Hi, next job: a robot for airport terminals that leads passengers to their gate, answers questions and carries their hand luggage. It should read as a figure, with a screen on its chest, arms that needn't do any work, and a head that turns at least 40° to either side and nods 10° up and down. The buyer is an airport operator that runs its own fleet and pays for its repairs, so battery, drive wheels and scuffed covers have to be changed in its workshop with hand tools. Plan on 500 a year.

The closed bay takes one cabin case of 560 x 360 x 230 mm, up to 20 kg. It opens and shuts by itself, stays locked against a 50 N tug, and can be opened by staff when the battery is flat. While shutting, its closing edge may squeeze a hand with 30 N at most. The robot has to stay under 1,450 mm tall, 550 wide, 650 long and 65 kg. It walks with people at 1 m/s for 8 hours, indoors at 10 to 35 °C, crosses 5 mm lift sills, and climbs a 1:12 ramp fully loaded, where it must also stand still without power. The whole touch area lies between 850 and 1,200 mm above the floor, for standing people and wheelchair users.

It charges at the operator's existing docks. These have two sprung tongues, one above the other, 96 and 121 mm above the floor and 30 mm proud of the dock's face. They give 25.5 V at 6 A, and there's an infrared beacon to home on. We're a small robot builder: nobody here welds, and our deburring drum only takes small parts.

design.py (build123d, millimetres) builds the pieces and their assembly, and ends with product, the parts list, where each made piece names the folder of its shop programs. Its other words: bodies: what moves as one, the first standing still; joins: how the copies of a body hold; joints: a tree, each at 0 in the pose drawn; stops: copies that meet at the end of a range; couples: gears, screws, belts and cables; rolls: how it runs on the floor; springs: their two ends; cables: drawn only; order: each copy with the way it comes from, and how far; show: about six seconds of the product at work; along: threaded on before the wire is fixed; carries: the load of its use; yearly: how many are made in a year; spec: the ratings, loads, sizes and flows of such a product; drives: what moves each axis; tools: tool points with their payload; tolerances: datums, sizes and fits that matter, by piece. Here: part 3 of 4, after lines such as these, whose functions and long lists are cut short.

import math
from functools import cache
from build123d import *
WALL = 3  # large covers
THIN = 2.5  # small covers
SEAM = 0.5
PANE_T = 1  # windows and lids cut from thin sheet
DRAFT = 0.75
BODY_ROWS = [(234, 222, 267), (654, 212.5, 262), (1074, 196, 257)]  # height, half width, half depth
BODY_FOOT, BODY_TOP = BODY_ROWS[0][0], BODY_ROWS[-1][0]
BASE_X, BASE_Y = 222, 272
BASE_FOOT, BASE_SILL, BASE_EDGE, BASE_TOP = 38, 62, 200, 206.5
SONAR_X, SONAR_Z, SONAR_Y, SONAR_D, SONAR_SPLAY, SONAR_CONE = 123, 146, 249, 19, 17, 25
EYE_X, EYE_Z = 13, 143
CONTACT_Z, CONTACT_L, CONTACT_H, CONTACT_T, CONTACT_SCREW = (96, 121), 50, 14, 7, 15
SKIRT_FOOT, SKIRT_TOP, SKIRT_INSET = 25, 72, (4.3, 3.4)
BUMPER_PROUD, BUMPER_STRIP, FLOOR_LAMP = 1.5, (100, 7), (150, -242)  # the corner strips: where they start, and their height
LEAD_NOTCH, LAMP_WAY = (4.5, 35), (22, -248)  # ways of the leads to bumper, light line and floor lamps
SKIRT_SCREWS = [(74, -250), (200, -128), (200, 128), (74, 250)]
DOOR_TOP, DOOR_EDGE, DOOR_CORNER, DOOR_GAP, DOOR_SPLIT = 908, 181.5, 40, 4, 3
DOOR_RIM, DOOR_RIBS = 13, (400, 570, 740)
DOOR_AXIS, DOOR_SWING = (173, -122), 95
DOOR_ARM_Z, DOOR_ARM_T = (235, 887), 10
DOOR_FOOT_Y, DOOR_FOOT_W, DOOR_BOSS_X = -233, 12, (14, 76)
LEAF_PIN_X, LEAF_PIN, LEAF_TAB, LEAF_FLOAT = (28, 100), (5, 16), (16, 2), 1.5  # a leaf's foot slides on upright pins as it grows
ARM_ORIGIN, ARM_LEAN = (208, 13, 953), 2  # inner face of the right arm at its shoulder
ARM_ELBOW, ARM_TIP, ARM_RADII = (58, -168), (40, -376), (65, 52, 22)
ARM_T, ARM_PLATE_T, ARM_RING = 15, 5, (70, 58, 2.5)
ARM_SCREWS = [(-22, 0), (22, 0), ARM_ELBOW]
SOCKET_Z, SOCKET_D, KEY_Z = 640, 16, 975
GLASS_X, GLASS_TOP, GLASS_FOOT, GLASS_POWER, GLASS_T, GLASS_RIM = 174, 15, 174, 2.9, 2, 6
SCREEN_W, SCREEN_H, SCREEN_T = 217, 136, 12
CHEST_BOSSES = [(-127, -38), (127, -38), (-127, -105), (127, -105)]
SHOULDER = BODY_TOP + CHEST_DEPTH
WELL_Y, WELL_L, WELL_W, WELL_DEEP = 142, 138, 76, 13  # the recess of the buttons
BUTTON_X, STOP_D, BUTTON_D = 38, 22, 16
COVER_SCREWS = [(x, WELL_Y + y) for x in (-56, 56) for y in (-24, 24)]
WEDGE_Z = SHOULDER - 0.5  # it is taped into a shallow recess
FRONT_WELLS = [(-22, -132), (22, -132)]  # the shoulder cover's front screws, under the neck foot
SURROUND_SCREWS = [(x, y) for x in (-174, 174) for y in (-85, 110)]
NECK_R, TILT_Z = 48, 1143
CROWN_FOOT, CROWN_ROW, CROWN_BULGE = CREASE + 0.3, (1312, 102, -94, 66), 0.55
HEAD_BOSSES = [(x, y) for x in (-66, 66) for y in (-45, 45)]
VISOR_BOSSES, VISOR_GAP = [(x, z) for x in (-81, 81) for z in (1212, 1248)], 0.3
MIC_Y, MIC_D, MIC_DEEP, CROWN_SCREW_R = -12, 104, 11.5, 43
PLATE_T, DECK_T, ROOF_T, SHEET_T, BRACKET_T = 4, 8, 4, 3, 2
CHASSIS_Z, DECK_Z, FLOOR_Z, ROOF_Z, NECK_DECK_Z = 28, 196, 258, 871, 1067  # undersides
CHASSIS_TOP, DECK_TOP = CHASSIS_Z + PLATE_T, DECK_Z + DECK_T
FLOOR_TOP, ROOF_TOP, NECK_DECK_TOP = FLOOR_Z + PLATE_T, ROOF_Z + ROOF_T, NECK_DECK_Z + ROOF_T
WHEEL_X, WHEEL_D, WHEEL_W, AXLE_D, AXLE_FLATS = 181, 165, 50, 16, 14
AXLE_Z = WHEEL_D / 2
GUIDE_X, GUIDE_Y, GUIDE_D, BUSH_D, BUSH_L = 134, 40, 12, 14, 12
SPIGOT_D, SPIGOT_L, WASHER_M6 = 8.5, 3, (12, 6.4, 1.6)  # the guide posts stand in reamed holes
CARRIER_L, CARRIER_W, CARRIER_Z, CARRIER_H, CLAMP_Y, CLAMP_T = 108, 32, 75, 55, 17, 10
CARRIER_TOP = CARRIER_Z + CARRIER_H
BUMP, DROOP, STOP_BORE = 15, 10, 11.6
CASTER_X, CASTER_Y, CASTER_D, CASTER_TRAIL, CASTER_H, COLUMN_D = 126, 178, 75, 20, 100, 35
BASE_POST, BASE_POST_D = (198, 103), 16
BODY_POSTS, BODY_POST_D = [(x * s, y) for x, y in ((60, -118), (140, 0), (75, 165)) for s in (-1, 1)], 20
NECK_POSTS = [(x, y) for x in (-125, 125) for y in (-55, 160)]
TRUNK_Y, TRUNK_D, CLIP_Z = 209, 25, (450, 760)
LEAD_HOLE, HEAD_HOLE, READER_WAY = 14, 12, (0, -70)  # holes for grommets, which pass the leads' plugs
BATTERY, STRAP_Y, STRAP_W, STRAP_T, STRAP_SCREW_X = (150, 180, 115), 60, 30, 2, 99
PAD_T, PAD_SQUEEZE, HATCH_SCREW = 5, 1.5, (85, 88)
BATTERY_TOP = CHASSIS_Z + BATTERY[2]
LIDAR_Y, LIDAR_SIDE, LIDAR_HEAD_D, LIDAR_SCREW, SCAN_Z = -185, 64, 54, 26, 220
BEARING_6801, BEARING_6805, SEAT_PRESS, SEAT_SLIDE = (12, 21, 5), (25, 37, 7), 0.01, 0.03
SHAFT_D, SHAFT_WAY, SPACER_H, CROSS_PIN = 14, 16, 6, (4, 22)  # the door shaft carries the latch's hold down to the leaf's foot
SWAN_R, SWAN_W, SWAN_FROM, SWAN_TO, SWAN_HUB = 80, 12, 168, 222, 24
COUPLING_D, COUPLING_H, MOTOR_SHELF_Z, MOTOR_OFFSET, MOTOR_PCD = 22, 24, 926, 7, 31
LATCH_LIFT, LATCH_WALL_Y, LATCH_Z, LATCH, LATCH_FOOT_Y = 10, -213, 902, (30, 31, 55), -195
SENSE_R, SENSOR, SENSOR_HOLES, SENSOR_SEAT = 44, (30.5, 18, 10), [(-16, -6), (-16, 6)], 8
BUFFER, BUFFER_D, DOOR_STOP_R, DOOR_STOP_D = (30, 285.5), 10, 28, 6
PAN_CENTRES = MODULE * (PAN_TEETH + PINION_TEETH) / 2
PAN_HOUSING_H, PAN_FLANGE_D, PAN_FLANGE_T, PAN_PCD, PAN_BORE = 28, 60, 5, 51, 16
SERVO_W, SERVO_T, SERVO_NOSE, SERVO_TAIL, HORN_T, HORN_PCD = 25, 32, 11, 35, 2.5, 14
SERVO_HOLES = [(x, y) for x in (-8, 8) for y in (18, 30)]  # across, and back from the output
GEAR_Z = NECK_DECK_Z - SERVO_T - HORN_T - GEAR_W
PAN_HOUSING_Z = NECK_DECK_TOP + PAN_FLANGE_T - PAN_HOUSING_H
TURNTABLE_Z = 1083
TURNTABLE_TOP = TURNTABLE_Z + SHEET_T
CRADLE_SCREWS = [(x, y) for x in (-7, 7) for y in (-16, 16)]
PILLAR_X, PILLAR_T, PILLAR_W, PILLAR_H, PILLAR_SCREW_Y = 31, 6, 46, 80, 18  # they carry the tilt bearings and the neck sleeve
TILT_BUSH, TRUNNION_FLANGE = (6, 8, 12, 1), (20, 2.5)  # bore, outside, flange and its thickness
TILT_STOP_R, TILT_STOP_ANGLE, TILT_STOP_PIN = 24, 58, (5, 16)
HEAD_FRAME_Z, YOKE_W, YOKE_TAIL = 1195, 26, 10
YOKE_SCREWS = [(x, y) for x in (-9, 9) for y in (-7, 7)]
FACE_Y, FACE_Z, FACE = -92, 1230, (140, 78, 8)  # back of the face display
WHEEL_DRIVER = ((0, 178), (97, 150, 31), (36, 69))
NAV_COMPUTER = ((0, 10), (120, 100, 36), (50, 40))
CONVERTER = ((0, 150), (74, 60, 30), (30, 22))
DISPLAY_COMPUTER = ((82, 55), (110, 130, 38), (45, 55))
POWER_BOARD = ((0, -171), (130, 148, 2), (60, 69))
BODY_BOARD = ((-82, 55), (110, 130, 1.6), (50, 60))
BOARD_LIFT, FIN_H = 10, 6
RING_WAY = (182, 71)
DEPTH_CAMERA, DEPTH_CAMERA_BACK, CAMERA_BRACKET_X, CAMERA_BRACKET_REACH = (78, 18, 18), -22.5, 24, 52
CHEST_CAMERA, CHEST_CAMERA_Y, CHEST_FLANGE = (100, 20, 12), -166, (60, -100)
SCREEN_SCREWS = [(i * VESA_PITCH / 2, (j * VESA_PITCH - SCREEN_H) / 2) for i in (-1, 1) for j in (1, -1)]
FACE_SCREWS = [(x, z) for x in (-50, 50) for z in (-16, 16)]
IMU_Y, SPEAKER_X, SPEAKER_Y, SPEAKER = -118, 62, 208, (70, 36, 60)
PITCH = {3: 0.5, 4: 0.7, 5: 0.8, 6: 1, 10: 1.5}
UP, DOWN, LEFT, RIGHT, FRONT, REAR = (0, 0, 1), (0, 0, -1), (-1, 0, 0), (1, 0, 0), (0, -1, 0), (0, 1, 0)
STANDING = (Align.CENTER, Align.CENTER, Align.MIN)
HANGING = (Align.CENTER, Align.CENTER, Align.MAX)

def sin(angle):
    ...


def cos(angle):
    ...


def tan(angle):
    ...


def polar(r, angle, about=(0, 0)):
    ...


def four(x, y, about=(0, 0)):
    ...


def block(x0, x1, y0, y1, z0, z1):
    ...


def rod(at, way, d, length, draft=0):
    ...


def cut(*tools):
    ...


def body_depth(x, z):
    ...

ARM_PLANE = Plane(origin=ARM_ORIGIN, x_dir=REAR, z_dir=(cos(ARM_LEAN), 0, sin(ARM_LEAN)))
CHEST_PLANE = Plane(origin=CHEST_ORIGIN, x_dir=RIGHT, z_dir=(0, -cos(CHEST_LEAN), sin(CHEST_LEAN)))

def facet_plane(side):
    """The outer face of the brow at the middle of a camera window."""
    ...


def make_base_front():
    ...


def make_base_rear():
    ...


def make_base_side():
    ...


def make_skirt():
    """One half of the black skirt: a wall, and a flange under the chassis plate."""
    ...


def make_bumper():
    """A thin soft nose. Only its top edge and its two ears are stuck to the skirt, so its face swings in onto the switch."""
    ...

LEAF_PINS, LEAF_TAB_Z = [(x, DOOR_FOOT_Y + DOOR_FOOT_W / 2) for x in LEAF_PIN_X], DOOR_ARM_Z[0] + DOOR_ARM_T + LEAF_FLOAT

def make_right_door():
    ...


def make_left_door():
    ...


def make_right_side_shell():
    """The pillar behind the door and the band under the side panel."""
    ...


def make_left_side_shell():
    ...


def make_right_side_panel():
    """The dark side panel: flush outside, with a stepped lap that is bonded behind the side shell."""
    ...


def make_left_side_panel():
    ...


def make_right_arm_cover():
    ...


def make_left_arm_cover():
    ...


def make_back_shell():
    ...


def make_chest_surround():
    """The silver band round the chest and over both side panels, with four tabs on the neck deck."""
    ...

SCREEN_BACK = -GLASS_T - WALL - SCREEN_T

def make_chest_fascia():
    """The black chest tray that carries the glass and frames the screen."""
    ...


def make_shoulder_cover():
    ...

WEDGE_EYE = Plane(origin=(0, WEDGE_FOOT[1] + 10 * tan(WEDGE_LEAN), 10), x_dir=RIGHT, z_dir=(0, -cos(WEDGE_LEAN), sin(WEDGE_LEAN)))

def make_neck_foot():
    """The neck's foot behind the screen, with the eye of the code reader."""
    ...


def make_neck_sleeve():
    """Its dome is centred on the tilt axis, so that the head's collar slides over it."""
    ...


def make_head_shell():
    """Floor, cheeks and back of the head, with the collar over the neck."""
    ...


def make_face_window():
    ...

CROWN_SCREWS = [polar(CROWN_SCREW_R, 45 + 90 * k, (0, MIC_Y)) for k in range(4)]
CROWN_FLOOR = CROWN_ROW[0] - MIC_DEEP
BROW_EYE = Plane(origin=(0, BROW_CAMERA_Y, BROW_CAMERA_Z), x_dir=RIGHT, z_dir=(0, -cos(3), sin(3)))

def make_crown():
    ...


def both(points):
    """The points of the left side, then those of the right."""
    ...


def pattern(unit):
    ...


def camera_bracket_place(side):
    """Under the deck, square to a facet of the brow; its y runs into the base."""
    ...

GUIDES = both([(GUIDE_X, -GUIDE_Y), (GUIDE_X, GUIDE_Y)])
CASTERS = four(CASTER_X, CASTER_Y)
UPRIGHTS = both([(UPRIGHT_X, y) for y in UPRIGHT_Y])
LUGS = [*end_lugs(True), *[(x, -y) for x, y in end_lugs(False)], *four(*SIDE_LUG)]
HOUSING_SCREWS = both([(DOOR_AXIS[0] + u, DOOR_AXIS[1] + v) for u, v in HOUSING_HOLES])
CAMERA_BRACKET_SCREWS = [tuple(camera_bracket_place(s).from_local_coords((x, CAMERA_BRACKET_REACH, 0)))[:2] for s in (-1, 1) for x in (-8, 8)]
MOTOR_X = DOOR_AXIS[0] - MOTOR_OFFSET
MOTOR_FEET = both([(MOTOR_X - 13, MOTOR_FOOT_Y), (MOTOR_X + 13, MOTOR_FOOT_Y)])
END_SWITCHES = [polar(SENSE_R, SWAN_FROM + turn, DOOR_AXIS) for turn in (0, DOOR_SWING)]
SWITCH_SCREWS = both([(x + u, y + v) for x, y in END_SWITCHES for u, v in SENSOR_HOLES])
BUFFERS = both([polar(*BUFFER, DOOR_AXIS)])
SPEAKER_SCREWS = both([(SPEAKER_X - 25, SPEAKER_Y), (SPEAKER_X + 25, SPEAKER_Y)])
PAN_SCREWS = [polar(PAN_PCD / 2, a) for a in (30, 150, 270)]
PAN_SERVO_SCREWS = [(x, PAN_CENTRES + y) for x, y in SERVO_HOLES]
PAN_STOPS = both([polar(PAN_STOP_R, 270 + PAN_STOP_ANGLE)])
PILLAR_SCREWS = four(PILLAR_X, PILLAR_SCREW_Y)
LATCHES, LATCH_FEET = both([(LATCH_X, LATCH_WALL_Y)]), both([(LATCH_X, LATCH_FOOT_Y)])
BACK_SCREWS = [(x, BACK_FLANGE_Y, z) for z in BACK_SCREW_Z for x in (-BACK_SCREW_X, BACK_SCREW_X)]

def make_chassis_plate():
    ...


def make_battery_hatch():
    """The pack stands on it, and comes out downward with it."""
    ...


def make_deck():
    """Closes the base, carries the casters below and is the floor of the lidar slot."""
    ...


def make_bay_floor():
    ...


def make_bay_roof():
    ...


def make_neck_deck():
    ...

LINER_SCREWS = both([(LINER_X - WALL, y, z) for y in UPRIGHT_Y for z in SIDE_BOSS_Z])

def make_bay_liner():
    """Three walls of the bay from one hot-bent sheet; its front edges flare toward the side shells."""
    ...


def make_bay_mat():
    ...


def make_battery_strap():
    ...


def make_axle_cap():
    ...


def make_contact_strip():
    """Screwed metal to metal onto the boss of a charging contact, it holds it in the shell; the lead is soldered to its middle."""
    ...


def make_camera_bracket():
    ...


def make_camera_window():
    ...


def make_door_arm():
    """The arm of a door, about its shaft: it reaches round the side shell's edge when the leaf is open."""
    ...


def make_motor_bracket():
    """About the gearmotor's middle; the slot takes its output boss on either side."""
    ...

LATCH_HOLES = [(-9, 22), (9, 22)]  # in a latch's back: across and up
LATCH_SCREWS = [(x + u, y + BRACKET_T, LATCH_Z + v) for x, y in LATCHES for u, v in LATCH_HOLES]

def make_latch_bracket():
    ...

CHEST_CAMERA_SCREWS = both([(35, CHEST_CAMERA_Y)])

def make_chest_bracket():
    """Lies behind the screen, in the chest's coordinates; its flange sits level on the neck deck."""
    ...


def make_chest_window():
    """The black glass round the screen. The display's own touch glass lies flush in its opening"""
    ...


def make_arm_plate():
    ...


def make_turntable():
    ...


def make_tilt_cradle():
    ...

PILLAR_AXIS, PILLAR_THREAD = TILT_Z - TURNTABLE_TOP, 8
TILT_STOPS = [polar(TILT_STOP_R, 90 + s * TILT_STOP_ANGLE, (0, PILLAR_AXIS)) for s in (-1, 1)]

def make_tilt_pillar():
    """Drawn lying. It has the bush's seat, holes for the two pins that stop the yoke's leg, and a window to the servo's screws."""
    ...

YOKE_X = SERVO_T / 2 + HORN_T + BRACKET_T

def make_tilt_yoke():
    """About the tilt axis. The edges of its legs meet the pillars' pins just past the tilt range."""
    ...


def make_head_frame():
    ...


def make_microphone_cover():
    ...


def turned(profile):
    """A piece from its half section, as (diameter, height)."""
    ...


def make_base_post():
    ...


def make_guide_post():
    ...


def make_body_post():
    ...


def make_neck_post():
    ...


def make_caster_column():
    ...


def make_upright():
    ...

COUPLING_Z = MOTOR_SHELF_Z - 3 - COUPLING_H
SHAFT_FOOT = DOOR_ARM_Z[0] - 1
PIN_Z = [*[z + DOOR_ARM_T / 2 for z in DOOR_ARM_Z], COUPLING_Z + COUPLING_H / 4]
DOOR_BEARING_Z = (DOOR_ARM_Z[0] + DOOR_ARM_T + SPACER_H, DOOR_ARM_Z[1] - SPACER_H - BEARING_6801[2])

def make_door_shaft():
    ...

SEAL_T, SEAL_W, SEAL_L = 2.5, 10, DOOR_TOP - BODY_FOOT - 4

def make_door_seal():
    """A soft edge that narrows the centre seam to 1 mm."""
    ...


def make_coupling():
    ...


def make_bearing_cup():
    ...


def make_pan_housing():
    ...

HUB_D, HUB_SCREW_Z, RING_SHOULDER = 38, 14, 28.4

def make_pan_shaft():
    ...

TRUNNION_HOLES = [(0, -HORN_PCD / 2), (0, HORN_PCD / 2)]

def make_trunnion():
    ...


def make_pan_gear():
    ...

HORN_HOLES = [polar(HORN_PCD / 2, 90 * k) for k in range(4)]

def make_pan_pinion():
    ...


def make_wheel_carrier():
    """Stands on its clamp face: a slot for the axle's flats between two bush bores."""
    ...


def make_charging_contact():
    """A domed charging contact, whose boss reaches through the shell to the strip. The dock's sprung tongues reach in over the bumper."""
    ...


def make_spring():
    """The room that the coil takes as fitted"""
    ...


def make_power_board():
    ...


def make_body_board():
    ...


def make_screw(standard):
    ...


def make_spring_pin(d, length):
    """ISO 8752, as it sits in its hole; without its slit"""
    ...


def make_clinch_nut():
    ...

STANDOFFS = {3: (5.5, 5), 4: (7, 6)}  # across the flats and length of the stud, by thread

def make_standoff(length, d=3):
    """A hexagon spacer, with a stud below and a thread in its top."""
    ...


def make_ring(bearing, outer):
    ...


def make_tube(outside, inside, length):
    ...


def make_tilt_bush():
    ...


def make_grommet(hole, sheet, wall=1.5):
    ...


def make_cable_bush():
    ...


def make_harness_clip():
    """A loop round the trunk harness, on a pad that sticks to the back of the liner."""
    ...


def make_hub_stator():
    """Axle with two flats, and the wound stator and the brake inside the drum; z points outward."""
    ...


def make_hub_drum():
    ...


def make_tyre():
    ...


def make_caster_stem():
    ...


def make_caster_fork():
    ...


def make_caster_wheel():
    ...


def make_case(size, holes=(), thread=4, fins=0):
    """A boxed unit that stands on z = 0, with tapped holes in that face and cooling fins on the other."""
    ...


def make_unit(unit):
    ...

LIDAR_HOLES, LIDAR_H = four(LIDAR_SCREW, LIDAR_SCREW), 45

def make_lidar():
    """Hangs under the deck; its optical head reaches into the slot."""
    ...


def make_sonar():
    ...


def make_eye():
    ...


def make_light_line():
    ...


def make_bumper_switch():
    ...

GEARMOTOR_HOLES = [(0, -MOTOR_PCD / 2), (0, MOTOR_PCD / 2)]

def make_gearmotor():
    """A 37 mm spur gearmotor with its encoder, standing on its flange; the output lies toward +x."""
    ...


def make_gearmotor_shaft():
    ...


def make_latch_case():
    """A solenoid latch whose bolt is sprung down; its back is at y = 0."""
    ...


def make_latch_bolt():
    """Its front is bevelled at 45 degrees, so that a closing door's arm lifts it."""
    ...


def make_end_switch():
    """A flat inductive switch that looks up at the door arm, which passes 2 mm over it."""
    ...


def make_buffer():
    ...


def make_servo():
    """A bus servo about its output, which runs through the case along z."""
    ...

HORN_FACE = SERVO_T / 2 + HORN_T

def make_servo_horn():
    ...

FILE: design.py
@cache
def make_touchscreen():
    """In the chest's coordinates; its touch face lies flush with the glass."""
    with BuildPart() as screen:
        add(block(-SCREEN_W / 2 - 8, SCREEN_W / 2 + 8, -SCREEN_H - 6, 3, SCREEN_BACK, -GLASS_T - WALL - 0.3))
        add(block(-SCREEN_W / 2, SCREEN_W / 2, -SCREEN_H, 0, SCREEN_BACK, 0))
        cut(*[rod((*at, SCREEN_BACK), UP, 4, 8) for at in SCREEN_SCREWS])
    return screen.part


@cache
def make_camera(side, deep, lens):
    """A small camera module; its lens stands on z = 0."""
    with BuildPart() as camera:
        Box(side, side, deep, align=HANGING)
        Cylinder(lens / 2, THIN - 0.5, align=STANDING)
    return camera.part


@cache
def make_button(d, cap, rise, deep):
    """A panel switch or socket with a threaded barrel; its bezel stands on z = 0."""
    head = [(d - 4, 2), (d - 4, rise - 8), (cap, rise - 8), (cap, rise, 5)] if cap > d else [(cap, 2), (cap, rise)]
    return turned([(0, -deep), (d - 2, -deep), (d - 2, -12), (d, -12), (d, 0), (d + 5, 0), (d + 5, 2), *head, (0, rise)])


@cache
def make_panel_nut(d):
    with BuildPart() as nut:
        with BuildSketch():
            RegularPolygon(d / 2 + 1.5, 6, major_radius=False)
            Circle(d / 2, mode=Mode.SUBTRACT)
        extrude(amount=-3)
    return nut.part


# ---------------------------------------------------------------- places
def facing(at, way=UP, x=None):
    return Plane(origin=at, z_dir=way, x_dir=x).location


def level(points, z, way=UP):
    """Places at one height; those that face down are turned over about y."""
    return [facing((*p[:2], z), way, (way[2], 0, 0)) for p in points]


def within(planes, points, z, way=UP):
    return [plane.location * place for plane in planes for place in level(points, z, way)]


def paired(point, z):
    """A left and a right place; the left one is turned half round."""
    return [Pos(-point[0], point[1], z) * Rot(0, 0, 180), Pos(*point, z)]


SIDES = (-1, 1)
HALF_TURNS = [Rot(0, 0, 180), Rot(0, 0, 0)]
FACETS = [facet_plane(s) for s in SIDES]
ARM_PLANES = [Plane(origin=(-ARM_ORIGIN[0], *ARM_ORIGIN[1:]), x_dir=FRONT, z_dir=(-cos(ARM_LEAN), 0, sin(ARM_LEAN))), ARM_PLANE]
AXLES = [facing((s * WHEEL_X, 0, AXLE_Z), (s, 0, 0), DOWN) for s in SIDES]
CASTER_AXLES = [(x, y + CASTER_TRAIL, CASTER_D / 2) for x, y in CASTERS]
PIVOTS = both([DOOR_AXIS])
CUPS = [facing((x, y, z), way, (s, 0, 0)) for z, way in ((FLOOR_Z, DOWN), (ROOF_TOP, UP)) for s, (x, y) in zip(SIDES, PIVOTS)]
SWANS = [facing((x, y, z + DOOR_ARM_T / 2), (0, 0, s), (s, 0, 0)) for s, (x, y) in zip(SIDES, PIVOTS) for z in DOOR_ARM_Z]
DOOR_BEARINGS = [place for z in DOOR_BEARING_Z for place in level(PIVOTS, z)]
SPACERS = level(PIVOTS, DOOR_BEARING_Z[0] - SPACER_H) + level(PIVOTS, DOOR_ARM_Z[1] - SPACER_H)
SEAL_Z = (BODY_FOOT + DOOR_TOP) / 2
SEAL_Y = DOOR_RIM / 2 - body_depth(0, SEAL_Z)
BODY_LEAN = math.degrees(math.atan2(BODY_ROWS[0][2] - BODY_ROWS[-1][2], BODY_TOP - BODY_FOOT))
SEALS = [Pos(s * (DOOR_SPLIT - (SEAL_Y + 250) * tan(DRAFT)), SEAL_Y, SEAL_Z) * Rot(0, 0, s * DRAFT) * Rot(-BODY_LEAN, 0, 0) * Pos(-s * SEAL_T / 2, 0, -SEAL_L / 2) for s in SIDES]
MOTOR_Z = MOTOR_SHELF_Z + SHEET_T
PAN_BEARINGS = [Pos(0, 0, PAN_HOUSING_Z + z) for z in (0, PAN_HOUSING_H - BEARING_6805[2])]
SERVOS = [Pos(0, PAN_CENTRES, NECK_DECK_Z - SERVO_T / 2), facing((0, 0, TILT_Z), RIGHT, FRONT)]
PILLARS = [Plane(origin=(s * PILLAR_X, 0, TURNTABLE_TOP), x_dir=(0, s, 0), z_dir=(s, 0, 0)) for s in SIDES]
WELL_Z, HEAD_FRAME_TOP = SHOULDER - WELL_DEEP, HEAD_FRAME_Z + SHEET_T
CROWN_POST_H = CROWN_FLOOR - THIN - HEAD_FRAME_TOP
POWER_BOARD_Z, BODY_BOARD_Z = CHASSIS_TOP + BOARD_LIFT, ROOF_TOP + BOARD_LIFT
DEPTH_CAMERA_HOLES = both([(CAMERA_BRACKET_X - 8, 0), (CAMERA_BRACKET_X + 8, 0)])
IMU_HOLES, SPEAKER_HOLES, CHEST_CAMERA_HOLES = both([(14, 0)]), both([(25, 0)]), both([(35, 0)])
SOCKET_PLACE, KEY_PLACE = (facing((0, body_depth(0, z), z), (0, cos(BODY_LEAN), sin(BODY_LEAN))) for z in (SOCKET_Z, KEY_Z))
BUTTONS = level(both([(BUTTON_X, WELL_Y)]), WELL_Z)
LEAD_GROMMETS = level(both([LAMP_WAY]), CHASSIS_Z) + level(both([RING_WAY]), ROOF_Z) + level([READER_WAY], NECK_DECK_Z)
ANTENNA = (130, 30)
M3x6, M3x8, M3x10, M3x12 = (f"ISO7380 M3x{length}" for length in (6, 8, 10, 12))
M4x6, M4x8, M4x10, M4x14 = (f"ISO7380 M4x{length}" for length in (6, 8, 10, 14))
M6x16, M6x20 = "ISO7380 M6x16", "ISO7380 M6x20"

SCREWS = {  # standard and places; a place looks along the way the head does. All machine screws have a nylon locking patch
    "Chassis screw": (M6x16, level(GUIDES, CHASSIS_Z - WASHER_M6[2], DOWN) + level(four(*BASE_POST), CHASSIS_Z, DOWN)),
    "Driver screw": (M4x10, level(pattern(WHEEL_DRIVER), CHASSIS_Z, DOWN)),
    "Power board screw": (M3x6, level(pattern(POWER_BOARD), POWER_BOARD_Z + POWER_BOARD[1][2])),
    "Strap screw": (M4x6, level(four(STRAP_SCREW_X, STRAP_Y), CHASSIS_TOP + STRAP_T)),
    "Hatch screw": (M4x8, level(four(*HATCH_SCREW), CHASSIS_Z - SHEET_T, DOWN)),
    "Axle screw": ("ISO4762 M6x25", level(four(GUIDE_X, CLAMP_Y), AXLE_Z - AXLE_D / 2 - CLAMP_T, DOWN)),
    "Column screw": ("ISO7380 M10x25", level(CASTERS, DECK_TOP)),
    "Deck unit screw": (M4x14, level(pattern(NAV_COMPUTER) + pattern(CONVERTER) + four(LIDAR_SCREW, LIDAR_SCREW, (0, LIDAR_Y)) + both([(14, IMU_Y)]), DECK_TOP)),
    "Depth camera screw": (M3x8, [p for s, f in zip(SIDES, FACETS) for p in within([f], [(x - s * CAMERA_BRACKET_X, 0) for x in (-8, 8)], DEPTH_CAMERA_BACK - BRACKET_T, DOWN)]),
    "Camera bracket screw": (M4x8, level(CAMERA_BRACKET_SCREWS, DECK_Z - BRACKET_T, DOWN)),
    "Body post screw": (M6x20, level(BODY_POSTS, DECK_Z, DOWN)),
    "Deck screw": (M6x20, level(GUIDES, DECK_TOP + WASHER_M6[2]) + level(four(*BASE_POST), DECK_TOP)),

    "Skirt screw": (M4x8, level(both(SKIRT_SCREWS), SKIRT_FOOT, DOWN)),
    "Contact screw": (M3x8, [facing((s * CONTACT_SCREW, WALL + BRACKET_T - BASE_Y, z), REAR) for z in CONTACT_Z for s in SIDES]),
    "Base shell screw": (M4x8, level(LUGS, BASE_TOP - 0.28)),
    "Upright screw": (M6x16, level(UPRIGHTS, FLOOR_Z, DOWN)),
    "Lower cup screw": (M4x10, level(HOUSING_SCREWS, FLOOR_TOP)),
    "Floor screw": (M6x16, level(BODY_POSTS, FLOOR_TOP)),
    "Upper cup screw": (M4x10, level(HOUSING_SCREWS, ROOF_Z, DOWN)),
    "Neck post screw": (M6x16, level(NECK_POSTS, ROOF_Z, DOWN)),
    "Roof unit screw": (M4x10, level(pattern(DISPLAY_COMPUTER) + SPEAKER_SCREWS, ROOF_Z, DOWN)),
    "Body board screw": (M3x6, level(pattern(BODY_BOARD), BODY_BOARD_Z + BODY_BOARD[1][2])),
    "End switch screw": (M3x12, level(SWITCH_SCREWS, ROOF_TOP + SENSOR_SEAT)),
    "Roof screw": (M6x16, level(UPRIGHTS, ROOF_TOP)),
    "Door screw": ("TAPPING 4.2x25", [facing((s * x, DOOR_FOOT_Y + DOOR_FOOT_W, DOOR_ARM_Z[1] + DOOR_ARM_T / 2), REAR) for s in SIDES for x in DOOR_BOSS_X]),
    "Door stop screw": ("ISO7380 M6x25", level(both([polar(DOOR_STOP_R, SWAN_FROM, DOOR_AXIS)]), DOOR_ARM_Z[1] + DOOR_ARM_T)),
    "Door motor screw": (M3x8, level(four(MOTOR_X, MOTOR_PCD / 2, (0, DOOR_AXIS[1])), MOTOR_SHELF_Z, DOWN)),
    "Motor bracket screw": (M4x8, level(MOTOR_FEET, ROOF_TOP + SHEET_T)),
    "Coupling set screw": ("ISO4026 M4x6", [facing((x, y - 8.5, COUPLING_Z + COUPLING_H * 3 / 4), FRONT) for x, y in PIVOTS]),
    "Latch screw": (M3x8, [facing(at, REAR) for at in LATCH_SCREWS]),
    "Latch bracket screw": (M4x6, level(LATCH_FEET, ROOF_TOP + BRACKET_T)),
    "Arm screw": ("TAPPING 3.5x19", [p for s, plane in zip(SIDES, ARM_PLANES) for p in within([plane], [(s * x, y) for x, y in ARM_SCREWS], -WALL, DOWN)]),
    "Side screw": ("TAPPING 4.2x32", [facing(at, LEFT if at[0] > 0 else RIGHT) for at in LINER_SCREWS]),
    "Pan housing screw": (M3x10, level(PAN_SCREWS, NECK_DECK_TOP + PAN_FLANGE_T)),
    "Pan gear screw": ("ISO4762 M3x10", [facing((0, -HUB_D / 2, GEAR_Z + HUB_SCREW_Z), FRONT)]),
    "Pinion screw": (M3x12, level([(x, y + PAN_CENTRES) for x, y in HORN_HOLES], GEAR_Z, DOWN)),
    "Pan servo screw": (M3x8, level(PAN_SERVO_SCREWS, NECK_DECK_TOP)),
    "Cradle screw": (M3x10, level(CRADLE_SCREWS, TURNTABLE_TOP + BRACKET_T)),
    "Tilt servo screw": ("ISO4762 M3x8", [facing((s * (SERVO_T / 2 + BRACKET_T), y, TILT_Z - down), (s, 0, 0)) for s in SIDES for y, down in SERVO_HOLES]),
    "Yoke screw": (M3x10, [facing((s * (YOKE_X + TRUNNION_FLANGE[1]), y, TILT_Z), (s, 0, 0)) for s in SIDES for _, y in TRUNNION_HOLES]),
    "Pillar screw": (M3x10, level(PILLAR_SCREWS, TURNTABLE_Z, DOWN)),
    "Neck deck screw": (M6x16, level(NECK_POSTS, NECK_DECK_TOP)),
    "Back screw": (M4x8, [facing((x, y + WALL, z), REAR) for x, y, z in BACK_SCREWS]),
    "Surround screw": (M4x8, level(SURROUND_SCREWS, BODY_TOP - SEAM)),
    "Touchscreen screw": (M4x8, within([CHEST_PLANE], SCREEN_SCREWS, SCREEN_BACK - BRACKET_T, DOWN)),
    "Chest camera screw": (M3x8, within([CHEST_PLANE], CHEST_CAMERA_SCREWS, SCREEN_BACK)),
    "Fascia screw": ("TAPPING 3.5x13", within([CHEST_PLANE], CHEST_BOSSES, SCREEN_BACK - BRACKET_T, DOWN)),
    "Chest bracket screw": (M4x6, level(both([CHEST_FLANGE]), NECK_DECK_TOP + BRACKET_T)),
    "Front shoulder screw": (M4x10, level(FRONT_WELLS, NECK_DECK_TOP + BRACKET_T + WALL)),
    "Shoulder screw": (M4x8, level(COVER_SCREWS, NECK_DECK_TOP + WALL)),
    "Sleeve screw": (M3x8, level(both([(PILLAR_X, 0)]), TURNTABLE_TOP + PILLAR_H + THIN)),
    "Face display screw": (M3x8, [facing((x, FACE_Y + SHEET_T, FACE_Z + z), REAR) for x, z in FACE_SCREWS]),
    "Face window screw": ("TAPPING 2.9x13", [facing((x, FACE_Y + SHEET_T, z), REAR) for x, z in VISOR_BOSSES]),
    "Head shell screw": ("TAPPING 3.5x13", level(HEAD_BOSSES, HEAD_FRAME_TOP)),
    "Head screw": (M3x8, level(YOKE_SCREWS, HEAD_FRAME_TOP)),
    "Crown screw": (M3x8, level(CROWN_SCREWS, CROWN_FLOOR)),
}


def screws(name):
    standard, places = SCREWS[name]
    return [place * make_screw(standard) for place in places]


if __name__ == "__main__":
    assembly = Compound(children=[
        Pos(0, 0, CHASSIS_Z) * make_chassis_plate(),  # Chassis plate-1
        *[place * make_base_post() for place in level(four(*BASE_POST), CHASSIS_TOP)],  # Base post
        *[place * make_guide_post() for place in level(GUIDES, CHASSIS_TOP)],  # Guide post
        *[place * make_tube(*WASHER_M6) for place in level(GUIDES, CHASSIS_Z, DOWN) + level(GUIDES, DECK_TOP)],  # Guide washer
        Pos(0, 0, CHASSIS_Z) * make_case(BATTERY),  # Battery-1
        Pos(0, 0, CHASSIS_Z - SHEET_T) * make_battery_hatch(),  # Battery hatch-1
        *[Pos(0, s * STRAP_Y, CHASSIS_TOP) * make_battery_strap() for s in SIDES],  # Battery strap
        *[Pos(0, s * STRAP_Y, BATTERY_TOP - PAD_SQUEEZE) * make_case((BATTERY[0] - 10, STRAP_W, PAD_T)) for s in SIDES],  # Battery pad
        Pos(*WHEEL_DRIVER[0], CHASSIS_TOP) * make_unit(WHEEL_DRIVER),  # Wheel driver-1
        *[place * make_standoff(BOARD_LIFT) for place in level(pattern(POWER_BOARD), CHASSIS_TOP) + level(pattern(BODY_BOARD), ROOF_TOP)],  # Board standoff
        Pos(*POWER_BOARD[0], POWER_BOARD_Z) * make_power_board(),  # Power board-1
        *[place * make_tube(16, STOP_BORE, CARRIER_Z - DROOP - CHASSIS_TOP) for place in level(GUIDES, CHASSIS_TOP)],  # Droop stop
        *[place * make_tube(16, STOP_BORE, DECK_Z - CARRIER_TOP - BUMP) for place in level(GUIDES, CARRIER_TOP + BUMP)],  # Bump stop
        *[place * make_spring() for place in level(GUIDES, CARRIER_TOP)],  # Spring
        *[Pos(s * GUIDE_X, 0, CARRIER_Z) * make_wheel_carrier() for s in SIDES],  # Wheel carrier
        *[Pos(*at, z) * make_tube(BUSH_D + 0.04, GUIDE_D + 0.1, BUSH_L) for at in GUIDES for z in (CARRIER_Z, CARRIER_TOP - BUSH_L)],  # Guide bush
        *[Pos(s * GUIDE_X, 0, AXLE_Z - AXLE_D / 2 - CLAMP_T) * make_axle_cap() for s in SIDES],  # Axle cap
        *[place * make_hub_stator() for place in AXLES],  # Hub motor stator
        *[place * make_hub_drum() for place in AXLES],  # Hub motor drum
        *[place * make_tyre() for place in AXLES],  # Tyre
        Pos(0, 0, DECK_Z) * make_deck(),  # Deck-1
        *[place * make_caster_column() for place in level(CASTERS, CASTER_H)],  # Caster column
        *[place * make_caster_stem() for place in level(CASTERS, 0)],  # Caster stem
        *[place * make_caster_fork() for place in level(CASTERS, 0)],  # Caster fork
        *[facing(at, RIGHT) * make_caster_wheel() for at in CASTER_AXLES],  # Caster wheel
        Pos(0, LIDAR_Y, DECK_Z) * make_lidar(),  # Lidar-1
        facing((*NAV_COMPUTER[0], DECK_Z), DOWN, LEFT) * make_unit(NAV_COMPUTER),  # Navigation computer-1
        facing((*CONVERTER[0], DECK_Z), DOWN, LEFT) * make_unit(CONVERTER),  # Converter-1
        facing((0, IMU_Y, DECK_Z), DOWN, LEFT) * make_case((40, 24, 12), tuple(IMU_HOLES)),  # Inertial sensor-1
        *[camera_bracket_place(s).location * make_camera_bracket() for s in SIDES],  # Camera bracket
        *[place * make_case(DEPTH_CAMERA, tuple(DEPTH_CAMERA_HOLES), 3) for place in within(FACETS, [(0, 0)], DEPTH_CAMERA_BACK)],  # Depth camera
        *[place * make_body_post() for place in level(BODY_POSTS, DECK_TOP)],  # Body post
        Pos(0, TRUNK_Y, DECK_Z) * make_grommet(TRUNK_D, DECK_T, 2.5),  # Deck grommet-1
        *[turn * make_skirt() for turn in HALF_TURNS],  # Skirt
        Location() * make_bumper_switch(),  # Bumper switch-1
        Location() * make_bumper(),  # Bumper-1
        Location() * make_light_line(),  # Light line-1
        *[place * make_camera(8, 2, 6) for place in level(both([FLOOR_LAMP]), SKIRT_FOOT - 2, DOWN)],  # Floor lamp
        Location() * make_base_front(),  # Base front-1
        HALF_TURNS[0] * make_base_rear(),  # Base rear-1
        *[turn * make_base_side() for turn in HALF_TURNS],  # Base side
        *[place * make_camera_window() for place in within(FACETS, [(0, 0)], -WALL - PANE_T)],  # Camera window
        *[facing((s * SONAR_X, t * SONAR_Y, SONAR_Z), (0, t, 0)) * make_sonar() for t in SIDES for s in SIDES],  # Sonar
        *[facing((s * EYE_X, WALL - BASE_Y, EYE_Z), FRONT) * make_eye() for s in SIDES],  # Docking eye
        *[facing((0, -BASE_Y, z), FRONT, RIGHT) * make_charging_contact() for z in CONTACT_Z],  # Charging contact
        *[facing((0, WALL - BASE_Y, z), REAR, RIGHT) * make_contact_strip() for z in CONTACT_Z],  # Contact strip
        Pos(0, 0, FLOOR_Z) * make_bay_floor(),  # Bay floor-1
        Pos(0, 0, FLOOR_TOP) * make_bay_mat(),  # Bay mat-1
        *[place * make_upright() for place in level(UPRIGHTS, FLOOR_TOP)],  # Upright
        Pos(0, 0, FLOOR_TOP) * make_bay_liner(),  # Bay liner-1
        Pos(0, 0, ROOF_Z) * make_bay_roof(),  # Bay roof-1
        *[Pos(0, TRUNK_Y, z) * make_grommet(TRUNK_D, PLATE_T, 2.5) for z in (FLOOR_Z, ROOF_Z)],  # Trunk grommet
        *[Pos(0, TRUNK_Y, z) * make_harness_clip() for z in CLIP_Z],  # Harness clip
        *[place * make_grommet(LEAD_HOLE, PLATE_T) for place in LEAD_GROMMETS],  # Lead grommet
        *[place * make_bearing_cup() for place in CUPS],  # Bearing cup
        *[place * make_ring(BEARING_6801, True) for place in DOOR_BEARINGS],  # Door bearing outer
        *[place * make_ring(BEARING_6801, False) for place in DOOR_BEARINGS],  # Door bearing inner
        *[place * make_tube(SHAFT_D, BEARING_6801[0] + 0.1, SPACER_H) for place in SPACERS],  # Door spacer
        *[place * make_door_shaft() for place in level(PIVOTS, SHAFT_FOOT)],  # Door shaft
        *[place * make_door_arm() for place in SWANS],  # Door arm
        *[facing((x, y - CROSS_PIN[1] / 2, z), REAR) * make_spring_pin(*CROSS_PIN) for x, y in PIVOTS for z in PIN_Z],  # Cross pin
        *[place * make_spring_pin(*LEAF_PIN) for place in level(both(LEAF_PINS), DOOR_ARM_Z[0])],  # Leaf pin
        Location() * make_left_door(),  # Left door-1
        Location() * make_right_door(),  # Right door-1
        *[place * make_door_seal() for place in SEALS],  # Door seal
        *[place * make_coupling() for place in level(PIVOTS, COUPLING_Z)],  # Coupling
        *[Pos(s * MOTOR_X, DOOR_AXIS[1], ROOF_TOP) * make_motor_bracket() for s in SIDES],  # Motor bracket
        *[place * make_gearmotor() for place in paired((MOTOR_X, DOOR_AXIS[1]), MOTOR_Z)],  # Door gearmotor
        *[place * make_gearmotor_shaft() for place in level(PIVOTS, MOTOR_Z)],  # Door gearmotor shaft
        *[place * make_end_switch() for at in END_SWITCHES for place in paired(at, ROOF_TOP)],  # End switch
        *[place * make_buffer() for place in level(BUFFERS, ROOF_TOP)],  # Door buffer
        Pos(0, LATCH_WALL_Y, ROOF_TOP) * make_latch_bracket(),  # Latch bracket-1
        *[place * make_latch_case() for place in level(LATCHES, LATCH_Z)],  # Latch solenoid
        *[place * make_latch_bolt() for place in level(LATCHES, LATCH_Z)],  # Latch bolt
        Pos(*DISPLAY_COMPUTER[0], ROOF_TOP) * make_unit(DISPLAY_COMPUTER),  # Display computer-1
        Pos(*BODY_BOARD[0], BODY_BOARD_Z) * make_body_board(),  # Body board-1
        *[Pos(s * SPEAKER_X, SPEAKER_Y, ROOF_TOP) * make_case(SPEAKER, tuple(SPEAKER_HOLES)) for s in SIDES],  # Speaker
        *[place * make_neck_post() for place in level(NECK_POSTS, ROOF_TOP)],  # Neck post
        Location() * make_left_side_shell(),  # Left side shell-1
        Location() * make_right_side_shell(),  # Right side shell-1
        Location() * make_left_side_panel(),  # Left side panel-1
        Location() * make_right_side_panel(),  # Right side panel-1
        ARM_PLANES[0].location * facing((0, 0, ARM_PLATE_T), DOWN, LEFT) * make_arm_plate(),  # Arm plate-1
        ARM_PLANE.location * make_arm_plate(),  # Arm plate-2
        ARM_PLANES[0].location * make_left_arm_cover(),  # Left arm cover-1
        ARM_PLANE.location * make_right_arm_cover(),  # Right arm cover-1
        *[plane.location * Pos(s * ARM_ELBOW[0], ARM_ELBOW[1], ARM_PLATE_T + ARM_T) * make_tube(*ARM_RING) for s, plane in zip(SIDES, ARM_PLANES)],  # Light ring
        Location() * make_back_shell(),  # Back shell-1
        SOCKET_PLACE * make_button(SOCKET_D, SOCKET_D - 3, 3, 22),  # Service socket-1
        KEY_PLACE * make_button(SOCKET_D, SOCKET_D - 3, 3, 30),  # Release lock-1
        Pos(0, 0, NECK_DECK_Z) * make_neck_deck(),  # Neck deck-1
        Location() * make_chest_surround(),  # Chest surround-1
        CHEST_PLANE.location * make_chest_fascia(),  # Chest fascia-1
        CHEST_PLANE.location * Pos(0, 0, -GLASS_T) * make_chest_window(),  # Chest window-1
        CHEST_PLANE.location * make_chest_bracket(),  # Chest bracket-1
        CHEST_PLANE.location * make_touchscreen(),  # Touchscreen-1
        CHEST_PLANE.location * facing((0, CHEST_CAMERA_Y, SCREEN_BACK - BRACKET_T), DOWN, LEFT) * make_case(CHEST_CAMERA, tuple(CHEST_CAMERA_HOLES), 3),  # Chest camera-1
        Location() * make_shoulder_cover(),  # Shoulder cover-1
        Pos(0, WELL_Y, WELL_Z) * make_button(STOP_D, 36, 24, 48),  # Emergency stop button-1
        BUTTONS[0] * make_button(BUTTON_D, BUTTON_D - 3, 3, 34),  # Power button-1
        BUTTONS[1] * make_button(BUTTON_D, BUTTON_D - 3, 3, 34),  # Release button-1
        Pos(0, WELL_Y, WELL_Z - WALL) * make_panel_nut(STOP_D),  # Stop button nut-1
        *[place * Pos(0, 0, -WALL) * make_panel_nut(BUTTON_D) for place in (*BUTTONS, SOCKET_PLACE, KEY_PLACE)],  # Panel nut
        *[place * make_case((16, 80, 1.5)) for place in level(both([ANTENNA]), SHOULDER - WALL, DOWN)],  # Antenna
        Pos(0, 0, WEDGE_Z) * make_neck_foot(),  # Neck foot-1
        Pos(0, 0, WEDGE_Z) * WEDGE_EYE.location * Pos(0, 0, -THIN) * make_camera(7, 5, 5.9),  # Code reader-1
        Pos(0, 0, PAN_HOUSING_Z) * make_pan_housing(),  # Pan housing-1
        *[place * make_ring(BEARING_6805, True) for place in PAN_BEARINGS],  # Pan bearing outer
        *[place * make_ring(BEARING_6805, False) for place in PAN_BEARINGS],  # Pan bearing inner
        Pos(0, 0, GEAR_Z) * make_pan_shaft(),  # Pan shaft-1
        Pos(0, 0, GEAR_Z) * make_pan_gear(),  # Pan gear-1
        Pos(0, PAN_CENTRES, GEAR_Z) * make_pan_pinion(),  # Pan pinion-1
        *[place * make_servo() for place in SERVOS],  # Neck servo
        *[place * make_servo_horn() for place in SERVOS],  # Neck servo horn
        Pos(0, 0, TURNTABLE_Z) * make_turntable(),  # Turntable-1
        *[place * make_standoff(TURNTABLE_TOP - NECK_DECK_TOP, 4) for place in level(PAN_STOPS, NECK_DECK_TOP)],  # Pan stop post
        Pos(0, 0, TURNTABLE_TOP) * make_tilt_cradle(),  # Tilt cradle-1
        Pos(0, 0, TURNTABLE_Z) * make_cable_bush(),  # Cable bush-1
        *[plane.location * make_tilt_pillar() for plane in PILLARS],  # Tilt pillar
        *[place * make_tilt_bush() for place in within(PILLARS, [(0, PILLAR_AXIS)], -PILLAR_T / 2)],  # Tilt bush
        *[place * make_spring_pin(*TILT_STOP_PIN) for place in within(PILLARS, TILT_STOPS, PILLAR_T / 2, DOWN)],  # Tilt stop pin
        *[facing((s * YOKE_X, 0, TILT_Z), (s, 0, 0), UP) * make_trunnion() for s in SIDES],  # Trunnion
        Location() * make_neck_sleeve(),  # Neck sleeve-1
        Pos(0, 0, TILT_Z) * make_tilt_yoke(),  # Tilt yoke-1
        *[place * make_clinch_nut() for place in level(YOKE_SCREWS, HEAD_FRAME_Z - BRACKET_T, DOWN)],  # Clinch nut
        Pos(0, 0, HEAD_FRAME_Z) * make_head_frame(),  # Head frame-1
        Pos(0, 0, HEAD_FRAME_Z - BRACKET_T) * make_grommet(HEAD_HOLE, BRACKET_T + SHEET_T),  # Head grommet-1
        Location() * make_head_shell(),  # Head shell-1
        Location() * make_face_window(),  # Face window-1
        facing((0, FACE_Y, FACE_Z), FRONT, RIGHT) * make_case(FACE, tuple(FACE_SCREWS), 3),  # Face display-1
        *[place * make_standoff(CROWN_POST_H) for place in level(CROWN_SCREWS, HEAD_FRAME_TOP)],  # Crown standoff
        Location() * make_crown(),  # Crown-1
        BROW_EYE.location * Pos(0, 0, -THIN) * make_camera(14, 12, 11.9),  # Head camera-1
        Pos(0, MIC_Y, CROWN_FLOOR) * make_tube(74, 8, 7),  # Microphone array-1
        Pos(0, MIC_Y, CROWN_ROW[0] - PANE_T) * make_microphone_cover(),  # Microphone cover-1
        *screws("Chassis screw"),  # Chassis screw
        *screws("Driver screw"),  # Driver screw
        *screws("Power board screw"),  # Power board screw
        *screws("Strap screw"),  # Strap screw
        *screws("Hatch screw"),  # Hatch screw
        *screws("Axle screw"),  # Axle screw
        *screws("Column screw"),  # Column screw
        *screws("Deck unit screw"),  # Deck unit screw
        *screws("Depth camera screw"),  # Depth camera screw
        *screws("Camera bracket screw"),  # Camera bracket screw
        *screws("Body post screw"),  # Body post screw
        *screws("Deck screw"),  # Deck screw
        *screws("Skirt screw"),  # Skirt screw
        *screws("Contact screw"),  # Contact screw
        *screws("Base shell screw"),  # Base shell screw
        *screws("Upright screw"),  # Upright screw
        *screws("Lower cup screw"),  # Lower cup screw
        *screws("Floor screw"),  # Floor screw
        *screws("Upper cup screw"),  # Upper cup screw
        *screws("Neck post screw"),  # Neck post screw
        *screws("Roof unit screw"),  # Roof unit screw
        *screws("Body board screw"),  # Body board screw
        *screws("End switch screw"),  # End switch screw
        *screws("Roof screw"),  # Roof screw
        *screws("Door screw"),  # Door screw
        *screws("Door stop screw"),  # Door stop screw
        *screws("Door motor screw"),  # Door motor screw
        *screws("Motor bracket screw"),  # Motor bracket screw
        *screws("Coupling set screw"),  # Coupling set screw
        *screws("Latch screw"),  # Latch screw
        *screws("Latch bracket screw"),  # Latch bracket screw
        *screws("Arm screw"),  # Arm screw
        *screws("Side screw"),  # Side screw
        *screws("Pan housing screw"),  # Pan housing screw
        *screws("Pan gear screw"),  # Pan gear screw
        *screws("Pinion screw"),  # Pinion screw
        *screws("Pan servo screw"),  # Pan servo screw
        *screws("Cradle screw"),  # Cradle screw
        *screws("Tilt servo screw"),  # Tilt servo screw
        *screws("Yoke screw"),  # Yoke screw
        *screws("Pillar screw"),  # Pillar screw
        *screws("Neck deck screw"),  # Neck deck screw
        *screws("Back screw"),  # Back screw
        *screws("Surround screw"),  # Surround screw
        *screws("Touchscreen screw"),  # Touchscreen screw
        *screws("Chest camera screw"),  # Chest camera screw
        *screws("Fascia screw"),  # Fascia screw
        *screws("Chest bracket screw"),  # Chest bracket screw
        *screws("Front shoulder screw"),  # Front shoulder screw
        *screws("Shoulder screw"),  # Shoulder screw
        *screws("Sleeve screw"),  # Sleeve screw
        *screws("Face display screw"),  # Face display screw
        *screws("Face window screw"),  # Face window screw
        *screws("Head shell screw"),  # Head shell screw
        *screws("Head screw"),  # Head screw
        *screws("Crown screw"),  # Crown screw
    ])


# ---------------------------------------------------------------- the product
def each(name, *numbers):
    return [f"{name}-{n}" for n in numbers]


def upto(name, last, first=1):
    return each(name, *range(first, last + 1))


def all_of(*names):
    return [copy for name in names for copy in upto(name, len(SCREWS[name][1]))]


def share(name, side):
    """The left (1) or the right (2) half of a set of screws."""
    half = len(SCREWS[name][1]) // 2
    return upto(name, side * half, (side - 1) * half + 1)


def made(material, finish, *names):
    return {name: {"folder": name.lower().replace(" ", "_"), "material": material, "finish": finish} for name in names}


def bought(name, grams, finish="black plastic", **more):
    return {"bought": name, "grams": grams, "finish": finish, **more}


def threads(d, points, z=0, depth=8, male=False):
    return [{"male": male, "d": d, "pitch": PITCH[d], "from": [*at, z], "to": [*at, z + depth]} for at in points]


def barrel(d, length, male):
    return [{"male": male, "d": d, "pitch": 1, "from": [0, 0, 0], "to": [0, 0, -length]}]


def grommet(hole, sheet, grams):
    return bought(f"rubber grommet {hole} mm for {sheet} mm sheet", grams, "black rubber", material="rubber")


def standoff(length, grams, d=3, material="brass"):
    both_ends = threads(d, [(0, 0)], 0, -STANDOFFS[d][1], True) + threads(d, [(0, 0)], length, -7)
    return bought(f"hexagon standoff M{d} x {length:g}, male and female", grams, "nickel", material=material, threads=both_ends)


STEEL, SHAFT_STEEL, STAINLESS = "mild steel S235", "hardened shaft steel", "stainless steel 303"

SHEET_ALLOY, BAR_ALLOY = "aluminium 5052-H32", "aluminium 6061-T6"
SILVER, BLACK = "#aeadaa paint", "#141416 plastic"
HUB_MOTOR = "6.5 inch hub servo motor, brushless, direct drive, 24 V 150 W, 6 N m, with Hall sensors, 4096 line encoder and spring-applied 24 V 8 W holding brake of 6 N m"
CASTER = "swivel caster 75 mm with ball race and M10 stem, 60 kg"
GEARMOTOR = "37 mm DC gear motor 24 V 8 W, 168:1, with Hall encoder"
SOLENOID = "solenoid slam latch 24 V 24 W pulsed, 15 N, 10 mm stroke, bevelled bolt sprung shut, with release lever"
SERVO = "RS485 bus servo 24 V, 2 N m, steel gearbox 345:1, with absolute magnetic encoder"

PIECES = {
    **made("ABS", SILVER, "Base front", "Base rear", "Base side", "Left door", "Right door", "Left side shell", "Right side shell"),
    **made("ABS", SILVER, "Left arm cover", "Right arm cover", "Back shell", "Chest surround", "Head shell"),
    **made("ABS", BLACK, "Skirt", "Left side panel", "Right side panel", "Chest fascia", "Shoulder cover", "Neck foot", "Neck sleeve", "Crown"),
    **made("ABS", BLACK, "Arm plate", "Microphone cover"),
    **made("ABS", "grey plastic", "Bay liner"),
    **made("PC", "#08080c plastic", "Face window"),  # smoked: the face shines through it
    **made("TPU", "black rubber", "Bumper"),
    **made("rubber EPDM", "black rubber", "Bay mat", "Door seal"),
    **made("acrylic", "#08080c plastic", "Chest window"),
    **made("acrylic", "#08080c plastic", "Camera window"),  # black to the eye, clear to infrared
    **made(STEEL, "black paint", "Chassis plate", "Battery hatch", "Bay floor"),
    **made(BAR_ALLOY, "black paint", "Deck"),
    **made(STEEL, "blackened steel", "Door arm"),
    **made(STEEL, "zinc steel", "Battery strap", "Axle cap", "Motor bracket", "Latch bracket", "Tilt cradle", "Tilt yoke", "Turntable"),
    **made(SHEET_ALLOY, "aluminium", "Bay roof", "Neck deck", "Camera bracket", "Chest bracket", "Head frame"),
    **made(BAR_ALLOY, "aluminium", "Base post", "Neck post", "Caster column", "Wheel carrier", "Bearing cup", "Pan housing", "Pan shaft", "Pan gear", "Tilt pillar"),
    **made(BAR_ALLOY, "black aluminium", "Body post"),
    **made("aluminium 6063-T6", "aluminium", "Upright"),
    **made(STAINLESS, "stainless steel", "Door shaft", "Coupling", "Trunnion"),
    **made(SHAFT_STEEL, "steel", "Guide post"),
    **made("brass C360", "brass", "Pan pinion"),
    **made("brass C360", "nickel", "Charging contact"),
    **made("brass C260", "brass", "Contact strip"),
    **made("spring steel", "zinc steel", "Spring"),
    **made("FR4", "green plastic", "Power board", "Body board"),  # drawn bare; their parts and plugs come with the layout
    **{name: {"bought": standard} for name, (standard, _) in SCREWS.items()},
    "Clinch nut": {"bought": "CLINCH M3"},
    "Guide washer": {"bought": "ISO7089 M6"},
    "Cross pin": bought("slotted spring pin 4 x 22, heavy", 1.4, "blackened steel", material="spring steel"),
    **{name: bought("slotted spring pin 5 x 16, heavy", 1.6, "blackened steel", material="spring steel") for name in ("Leaf pin", "Tilt stop pin")},
    "Pan stop post": standoff(TURNTABLE_TOP - NECK_DECK_TOP, 5, 4, "steel"),
    **{f"Door bearing {side}": {"bought": "BEARING 6801"} for side in ("outer", "inner")},
    **{f"Pan bearing {side}": {"bought": "BEARING 6805"} for side in ("outer", "inner")},
    "Door spacer": bought("spacer sleeve 12.1 x 14 x 6", 2, "steel", material="steel"),
    "Guide bush": bought("self-lubricating polymer plain bush 12 x 14 x 12", 1, "grey plastic", material="acetal"),
    "Tilt bush": bought("self-lubricating polymer flanged bush 6 x 8 x 7", 0.3, "grey plastic", material="acetal"),
    "Droop stop": bought("rubber stop sleeve 11.6 x 16 x 33", 4, "black rubber", material="rubber"),
    "Bump stop": bought("rubber stop sleeve 11.6 x 16 x 51", 6, "black rubber", material="rubber"),
    "Battery pad": bought("self-adhesive foam pad 140 x 30 x 5", 2, "black rubber", material="foam"),
    "Deck grommet": grommet(TRUNK_D, DECK_T, 4),
    "Trunk grommet": grommet(TRUNK_D, PLATE_T, 3),
    "Lead grommet": grommet(LEAD_HOLE, PLATE_T, 0.8),
    "Head grommet": grommet(HEAD_HOLE, BRACKET_T + SHEET_T, 0.5),
    "Cable bush": bought("flanged rubber cable sleeve 14 x 16.5 x 5", 0.5, "black rubber", material="rubber"),
    "Harness clip": bought("self-adhesive harness clip 20 mm", 3, "white plastic", material="PA6"),
    "Door buffer": bought("rubber buffer 10 x 22 with M4 stud", 4, "black rubber", material="rubber", threads=threads(4, [(0, 0)], 0, -6, True)),
    "Board standoff": standoff(BOARD_LIFT, 2),
    "Crown standoff": standoff(CROWN_POST_H, 21),
    "Hub motor stator": bought(HUB_MOTOR, 1900, "steel", material="steel"),
    "Hub motor drum": bought(HUB_MOTOR, 1100, "blackened steel", material="aluminium"),
    "Tyre": bought(HUB_MOTOR, 450, "black rubber", material="polyurethane"),
    "Caster stem": bought(CASTER, 90, "zinc steel", material="steel", threads=threads(10, [(0, 0)], CASTER_H, 15, True)),
    "Caster fork": bought(CASTER, 170, "zinc steel", material="steel"),
    "Caster wheel": bought(CASTER, 110, "grey plastic", material="polyurethane"),
    "Door gearmotor": bought(GEARMOTOR, 205, "steel", threads=threads(3, GEARMOTOR_HOLES, 0, 7)),
    "Door gearmotor shaft": bought(GEARMOTOR, 6, "steel", material="steel"),
    "Latch solenoid": bought(SOLENOID, 150, "zinc steel", threads=[{"male": False, "d": 3, "pitch": PITCH[3], "from": [x, 0, z], "to": [x, -8, z]} for x, z in LATCH_HOLES]),
    "Latch bolt": bought(SOLENOID, 17, "steel", material="steel"),
    "Neck servo": bought(SERVO, 80, threads=[t for s in SIDES for t in threads(3, SERVO_HOLES, s * SERVO_T / 2, -s * 7)]),
    "Neck servo horn": bought(SERVO, 14, "aluminium", material="aluminium", threads=[t for s in SIDES for t in threads(3, HORN_HOLES, s * HORN_FACE, -s * 6)]),
    "Battery": bought("LiFePO4 battery pack 22.4 V 25 Ah with fuse, on-off input, management circuit that reports charge, current and temperature on RS485, and two 250 mm leads with plugs", 5200, "blue plastic"),
    "Wheel driver": bought("two-channel brushless servo driver 24 V, 15 A each, CAN, with dynamic braking when its supply fails", 450, "black aluminium", threads=threads(4, four(*WHEEL_DRIVER[2]))),
    "Navigation computer": bought("fanless navigation computer 12 V 12 W with CAN, RS485, USB and Ethernet", 550, "black aluminium", threads=threads(4, four(*NAV_COMPUTER[2]))),
    "Display computer": bought("fanless display computer 12 V 10 W with RS485, USB, HDMI, Ethernet, Wi-Fi, 4G and audio amplifier", 600, "black aluminium", threads=threads(4, four(*DISPLAY_COMPUTER[2]))),
    "Converter": bought("DC converter 24 V to 12 V 10 A", 260, "aluminium", threads=threads(4, four(*CONVERTER[2]))),
    "Lidar": bought("lidar scanner 12 V 3 W, 40 m", 200, threads=threads(4, LIDAR_HOLES, 0, -8)),
    "Inertial sensor": bought("inertial sensor, 6 axes, USB", 20, threads=threads(4, IMU_HOLES)),
    "Depth camera": bought("stereo depth camera, USB 2 W", 45, threads=threads(3, DEPTH_CAMERA_HOLES)),
    "Chest camera": bought("stereo depth camera, flat, USB 2 W", 45, threads=threads(3, CHEST_CAMERA_HOLES)),
    "Head camera": bought("camera module 5 MP, USB", 8),
    "Code reader": bought("code reader camera module, USB", 2),
    "Sonar": bought("ultrasonic sensor 40 kHz, RS485, 19 mm push-in rubber housing", 12, material="rubber"),
    "Docking eye": bought("infrared docking receiver 5 mm, 5 V, 38 kHz demodulator", 1),
    "End switch": bought("flat inductive proximity switch 24 V, NPN, 5 mm range", 15, "orange plastic"),
    "Bumper switch": bought("hollow safety edge 8 x 10, normally closed, trips at 1.5 mm, self-adhesive", 30, "black rubber", material="rubber"),
    "Light line": bought("flexible LED strip in an opal PVC sleeve, self-adhesive, 24 V 3 W, blue", 25, "#1f8cff plastic", material="PVC"),
    "Floor lamp": bought("LED module 24 V 0.3 W, blue", 1, "#1f4cff plastic"),
    "Light ring": bought("LED ring 70 mm 24 V 1 W, blue", 8, "#1f8cff plastic"),
    "Touchscreen": bought("10.1 inch touch display 12 V 5 W, VESA 75", 480, "#6f78e0 plastic", threads=threads(4, SCREEN_SCREWS, SCREEN_BACK)),
    "Face display": bought("6 inch display 5 V 2 W with USB hub", 110, threads=threads(3, FACE_SCREWS, 0, 6)),
    "Microphone array": bought("ring array of six microphones, USB, on foam tape", 25, "green plastic"),
    "Speaker": bought("boxed loudspeaker 4 ohm 5 W", 140, threads=threads(4, SPEAKER_HOLES)),
    "Antenna": bought("self-adhesive Wi-Fi and 4G antenna", 3),
    "Emergency stop button": bought("emergency stop button 22 mm, latching, two normally closed contacts, 24 V 3 A", 50, "red plastic", threads=barrel(STOP_D, 12, True)),
    "Power button": bought("latching push button 16 mm, two poles", 12, "stainless steel", threads=barrel(BUTTON_D, 12, True)),
    "Release button": bought("momentary push button 16 mm", 12, "stainless steel", threads=barrel(BUTTON_D, 12, True)),
    "Service socket": bought("USB panel socket 16 mm with cap", 12, threads=barrel(SOCKET_D, 12, True)),
    "Release lock": bought("keyed cable release 16 mm with two Bowden cables", 35, "nickel", threads=barrel(SOCKET_D, 12, True)),
    "Stop button nut": bought("panel nut M22 x 1", 4, "nickel", material="brass", threads=barrel(STOP_D, 3, False)),
    "Panel nut": bought("panel nut M16 x 1", 3, "nickel", material="brass", threads=barrel(BUTTON_D, 3, False)),
}

HANDS = {1: "left", 2: "right"}
WAYS = {1: LEFT, 2: RIGHT}


def door_copies(n):
    return [f"{HANDS[n].title()} door-1", *each("Door seal", n), *each("Door shaft", n), *each("Coupling", n), *each("Coupling set screw", n), *each("Door gearmotor shaft", n),
            *each("Door arm", 2 * n - 1, 2 * n), *upto("Cross pin", 3 * n, 3 * n - 2), *each("Leaf pin", 2 * n - 1, 2 * n), *each("Door spacer", n, n + 2),
            *each("Door bearing inner", n, n + 2), *share("Door screw", n), *share("Door stop screw", n)]


BODIES = {
    "frame": ["Chassis plate-1"],
    **{f"{hand} carrier": [f"Wheel carrier-{n}", f"Axle cap-{n}", f"Hub motor stator-{n}", *upto("Guide bush", 4 * n, 4 * n - 3), *share("Axle screw", n)] for n, hand in HANDS.items()},
    **{f"{hand} wheel": [f"Hub motor drum-{n}", f"Tyre-{n}"] for n, hand in HANDS.items()},
    **{f"caster fork {n}": each("Caster fork", n) for n in range(1, 5)},
    **{f"caster wheel {n}": each("Caster wheel", n) for n in range(1, 5)},
    **{f"{hand} door": door_copies(n) for n, hand in HANDS.items()},
    **{f"{hand} latch bolt": each("Latch bolt", n) for n, hand in HANDS.items()},
    "pinion": ["Pan pinion-1", "Neck servo horn-1", *all_of("Pinion screw")],
    "neck": ["Pan shaft-1", "Pan gear-1", "Turntable-1", "Tilt cradle-1", "Cable bush-1", "Neck servo-2", "Neck sleeve-1", *upto("Pan bearing inner", 2), *upto("Tilt pillar", 2),
             *upto("Tilt bush", 2), *upto("Tilt stop pin", 4), *all_of("Pan gear screw", "Cradle screw", "Tilt servo screw", "Pillar screw", "Sleeve screw")],
    "head": ["Tilt yoke-1", "Neck servo horn-2", "Head frame-1", "Head grommet-1", "Head shell-1", "Face window-1", "Face display-1", "Crown-1", "Head camera-1", "Microphone array-1", "Microphone cover-1",
             *upto("Crown standoff", 4), *upto("Clinch nut", 4), *upto("Trunnion", 2), *all_of("Yoke screw", "Face display screw", "Face window screw", "Head shell screw", "Head screw", "Crown screw")],
}


def joined(how, *pairs):
    return [[a, b, how] for a, b in pairs]
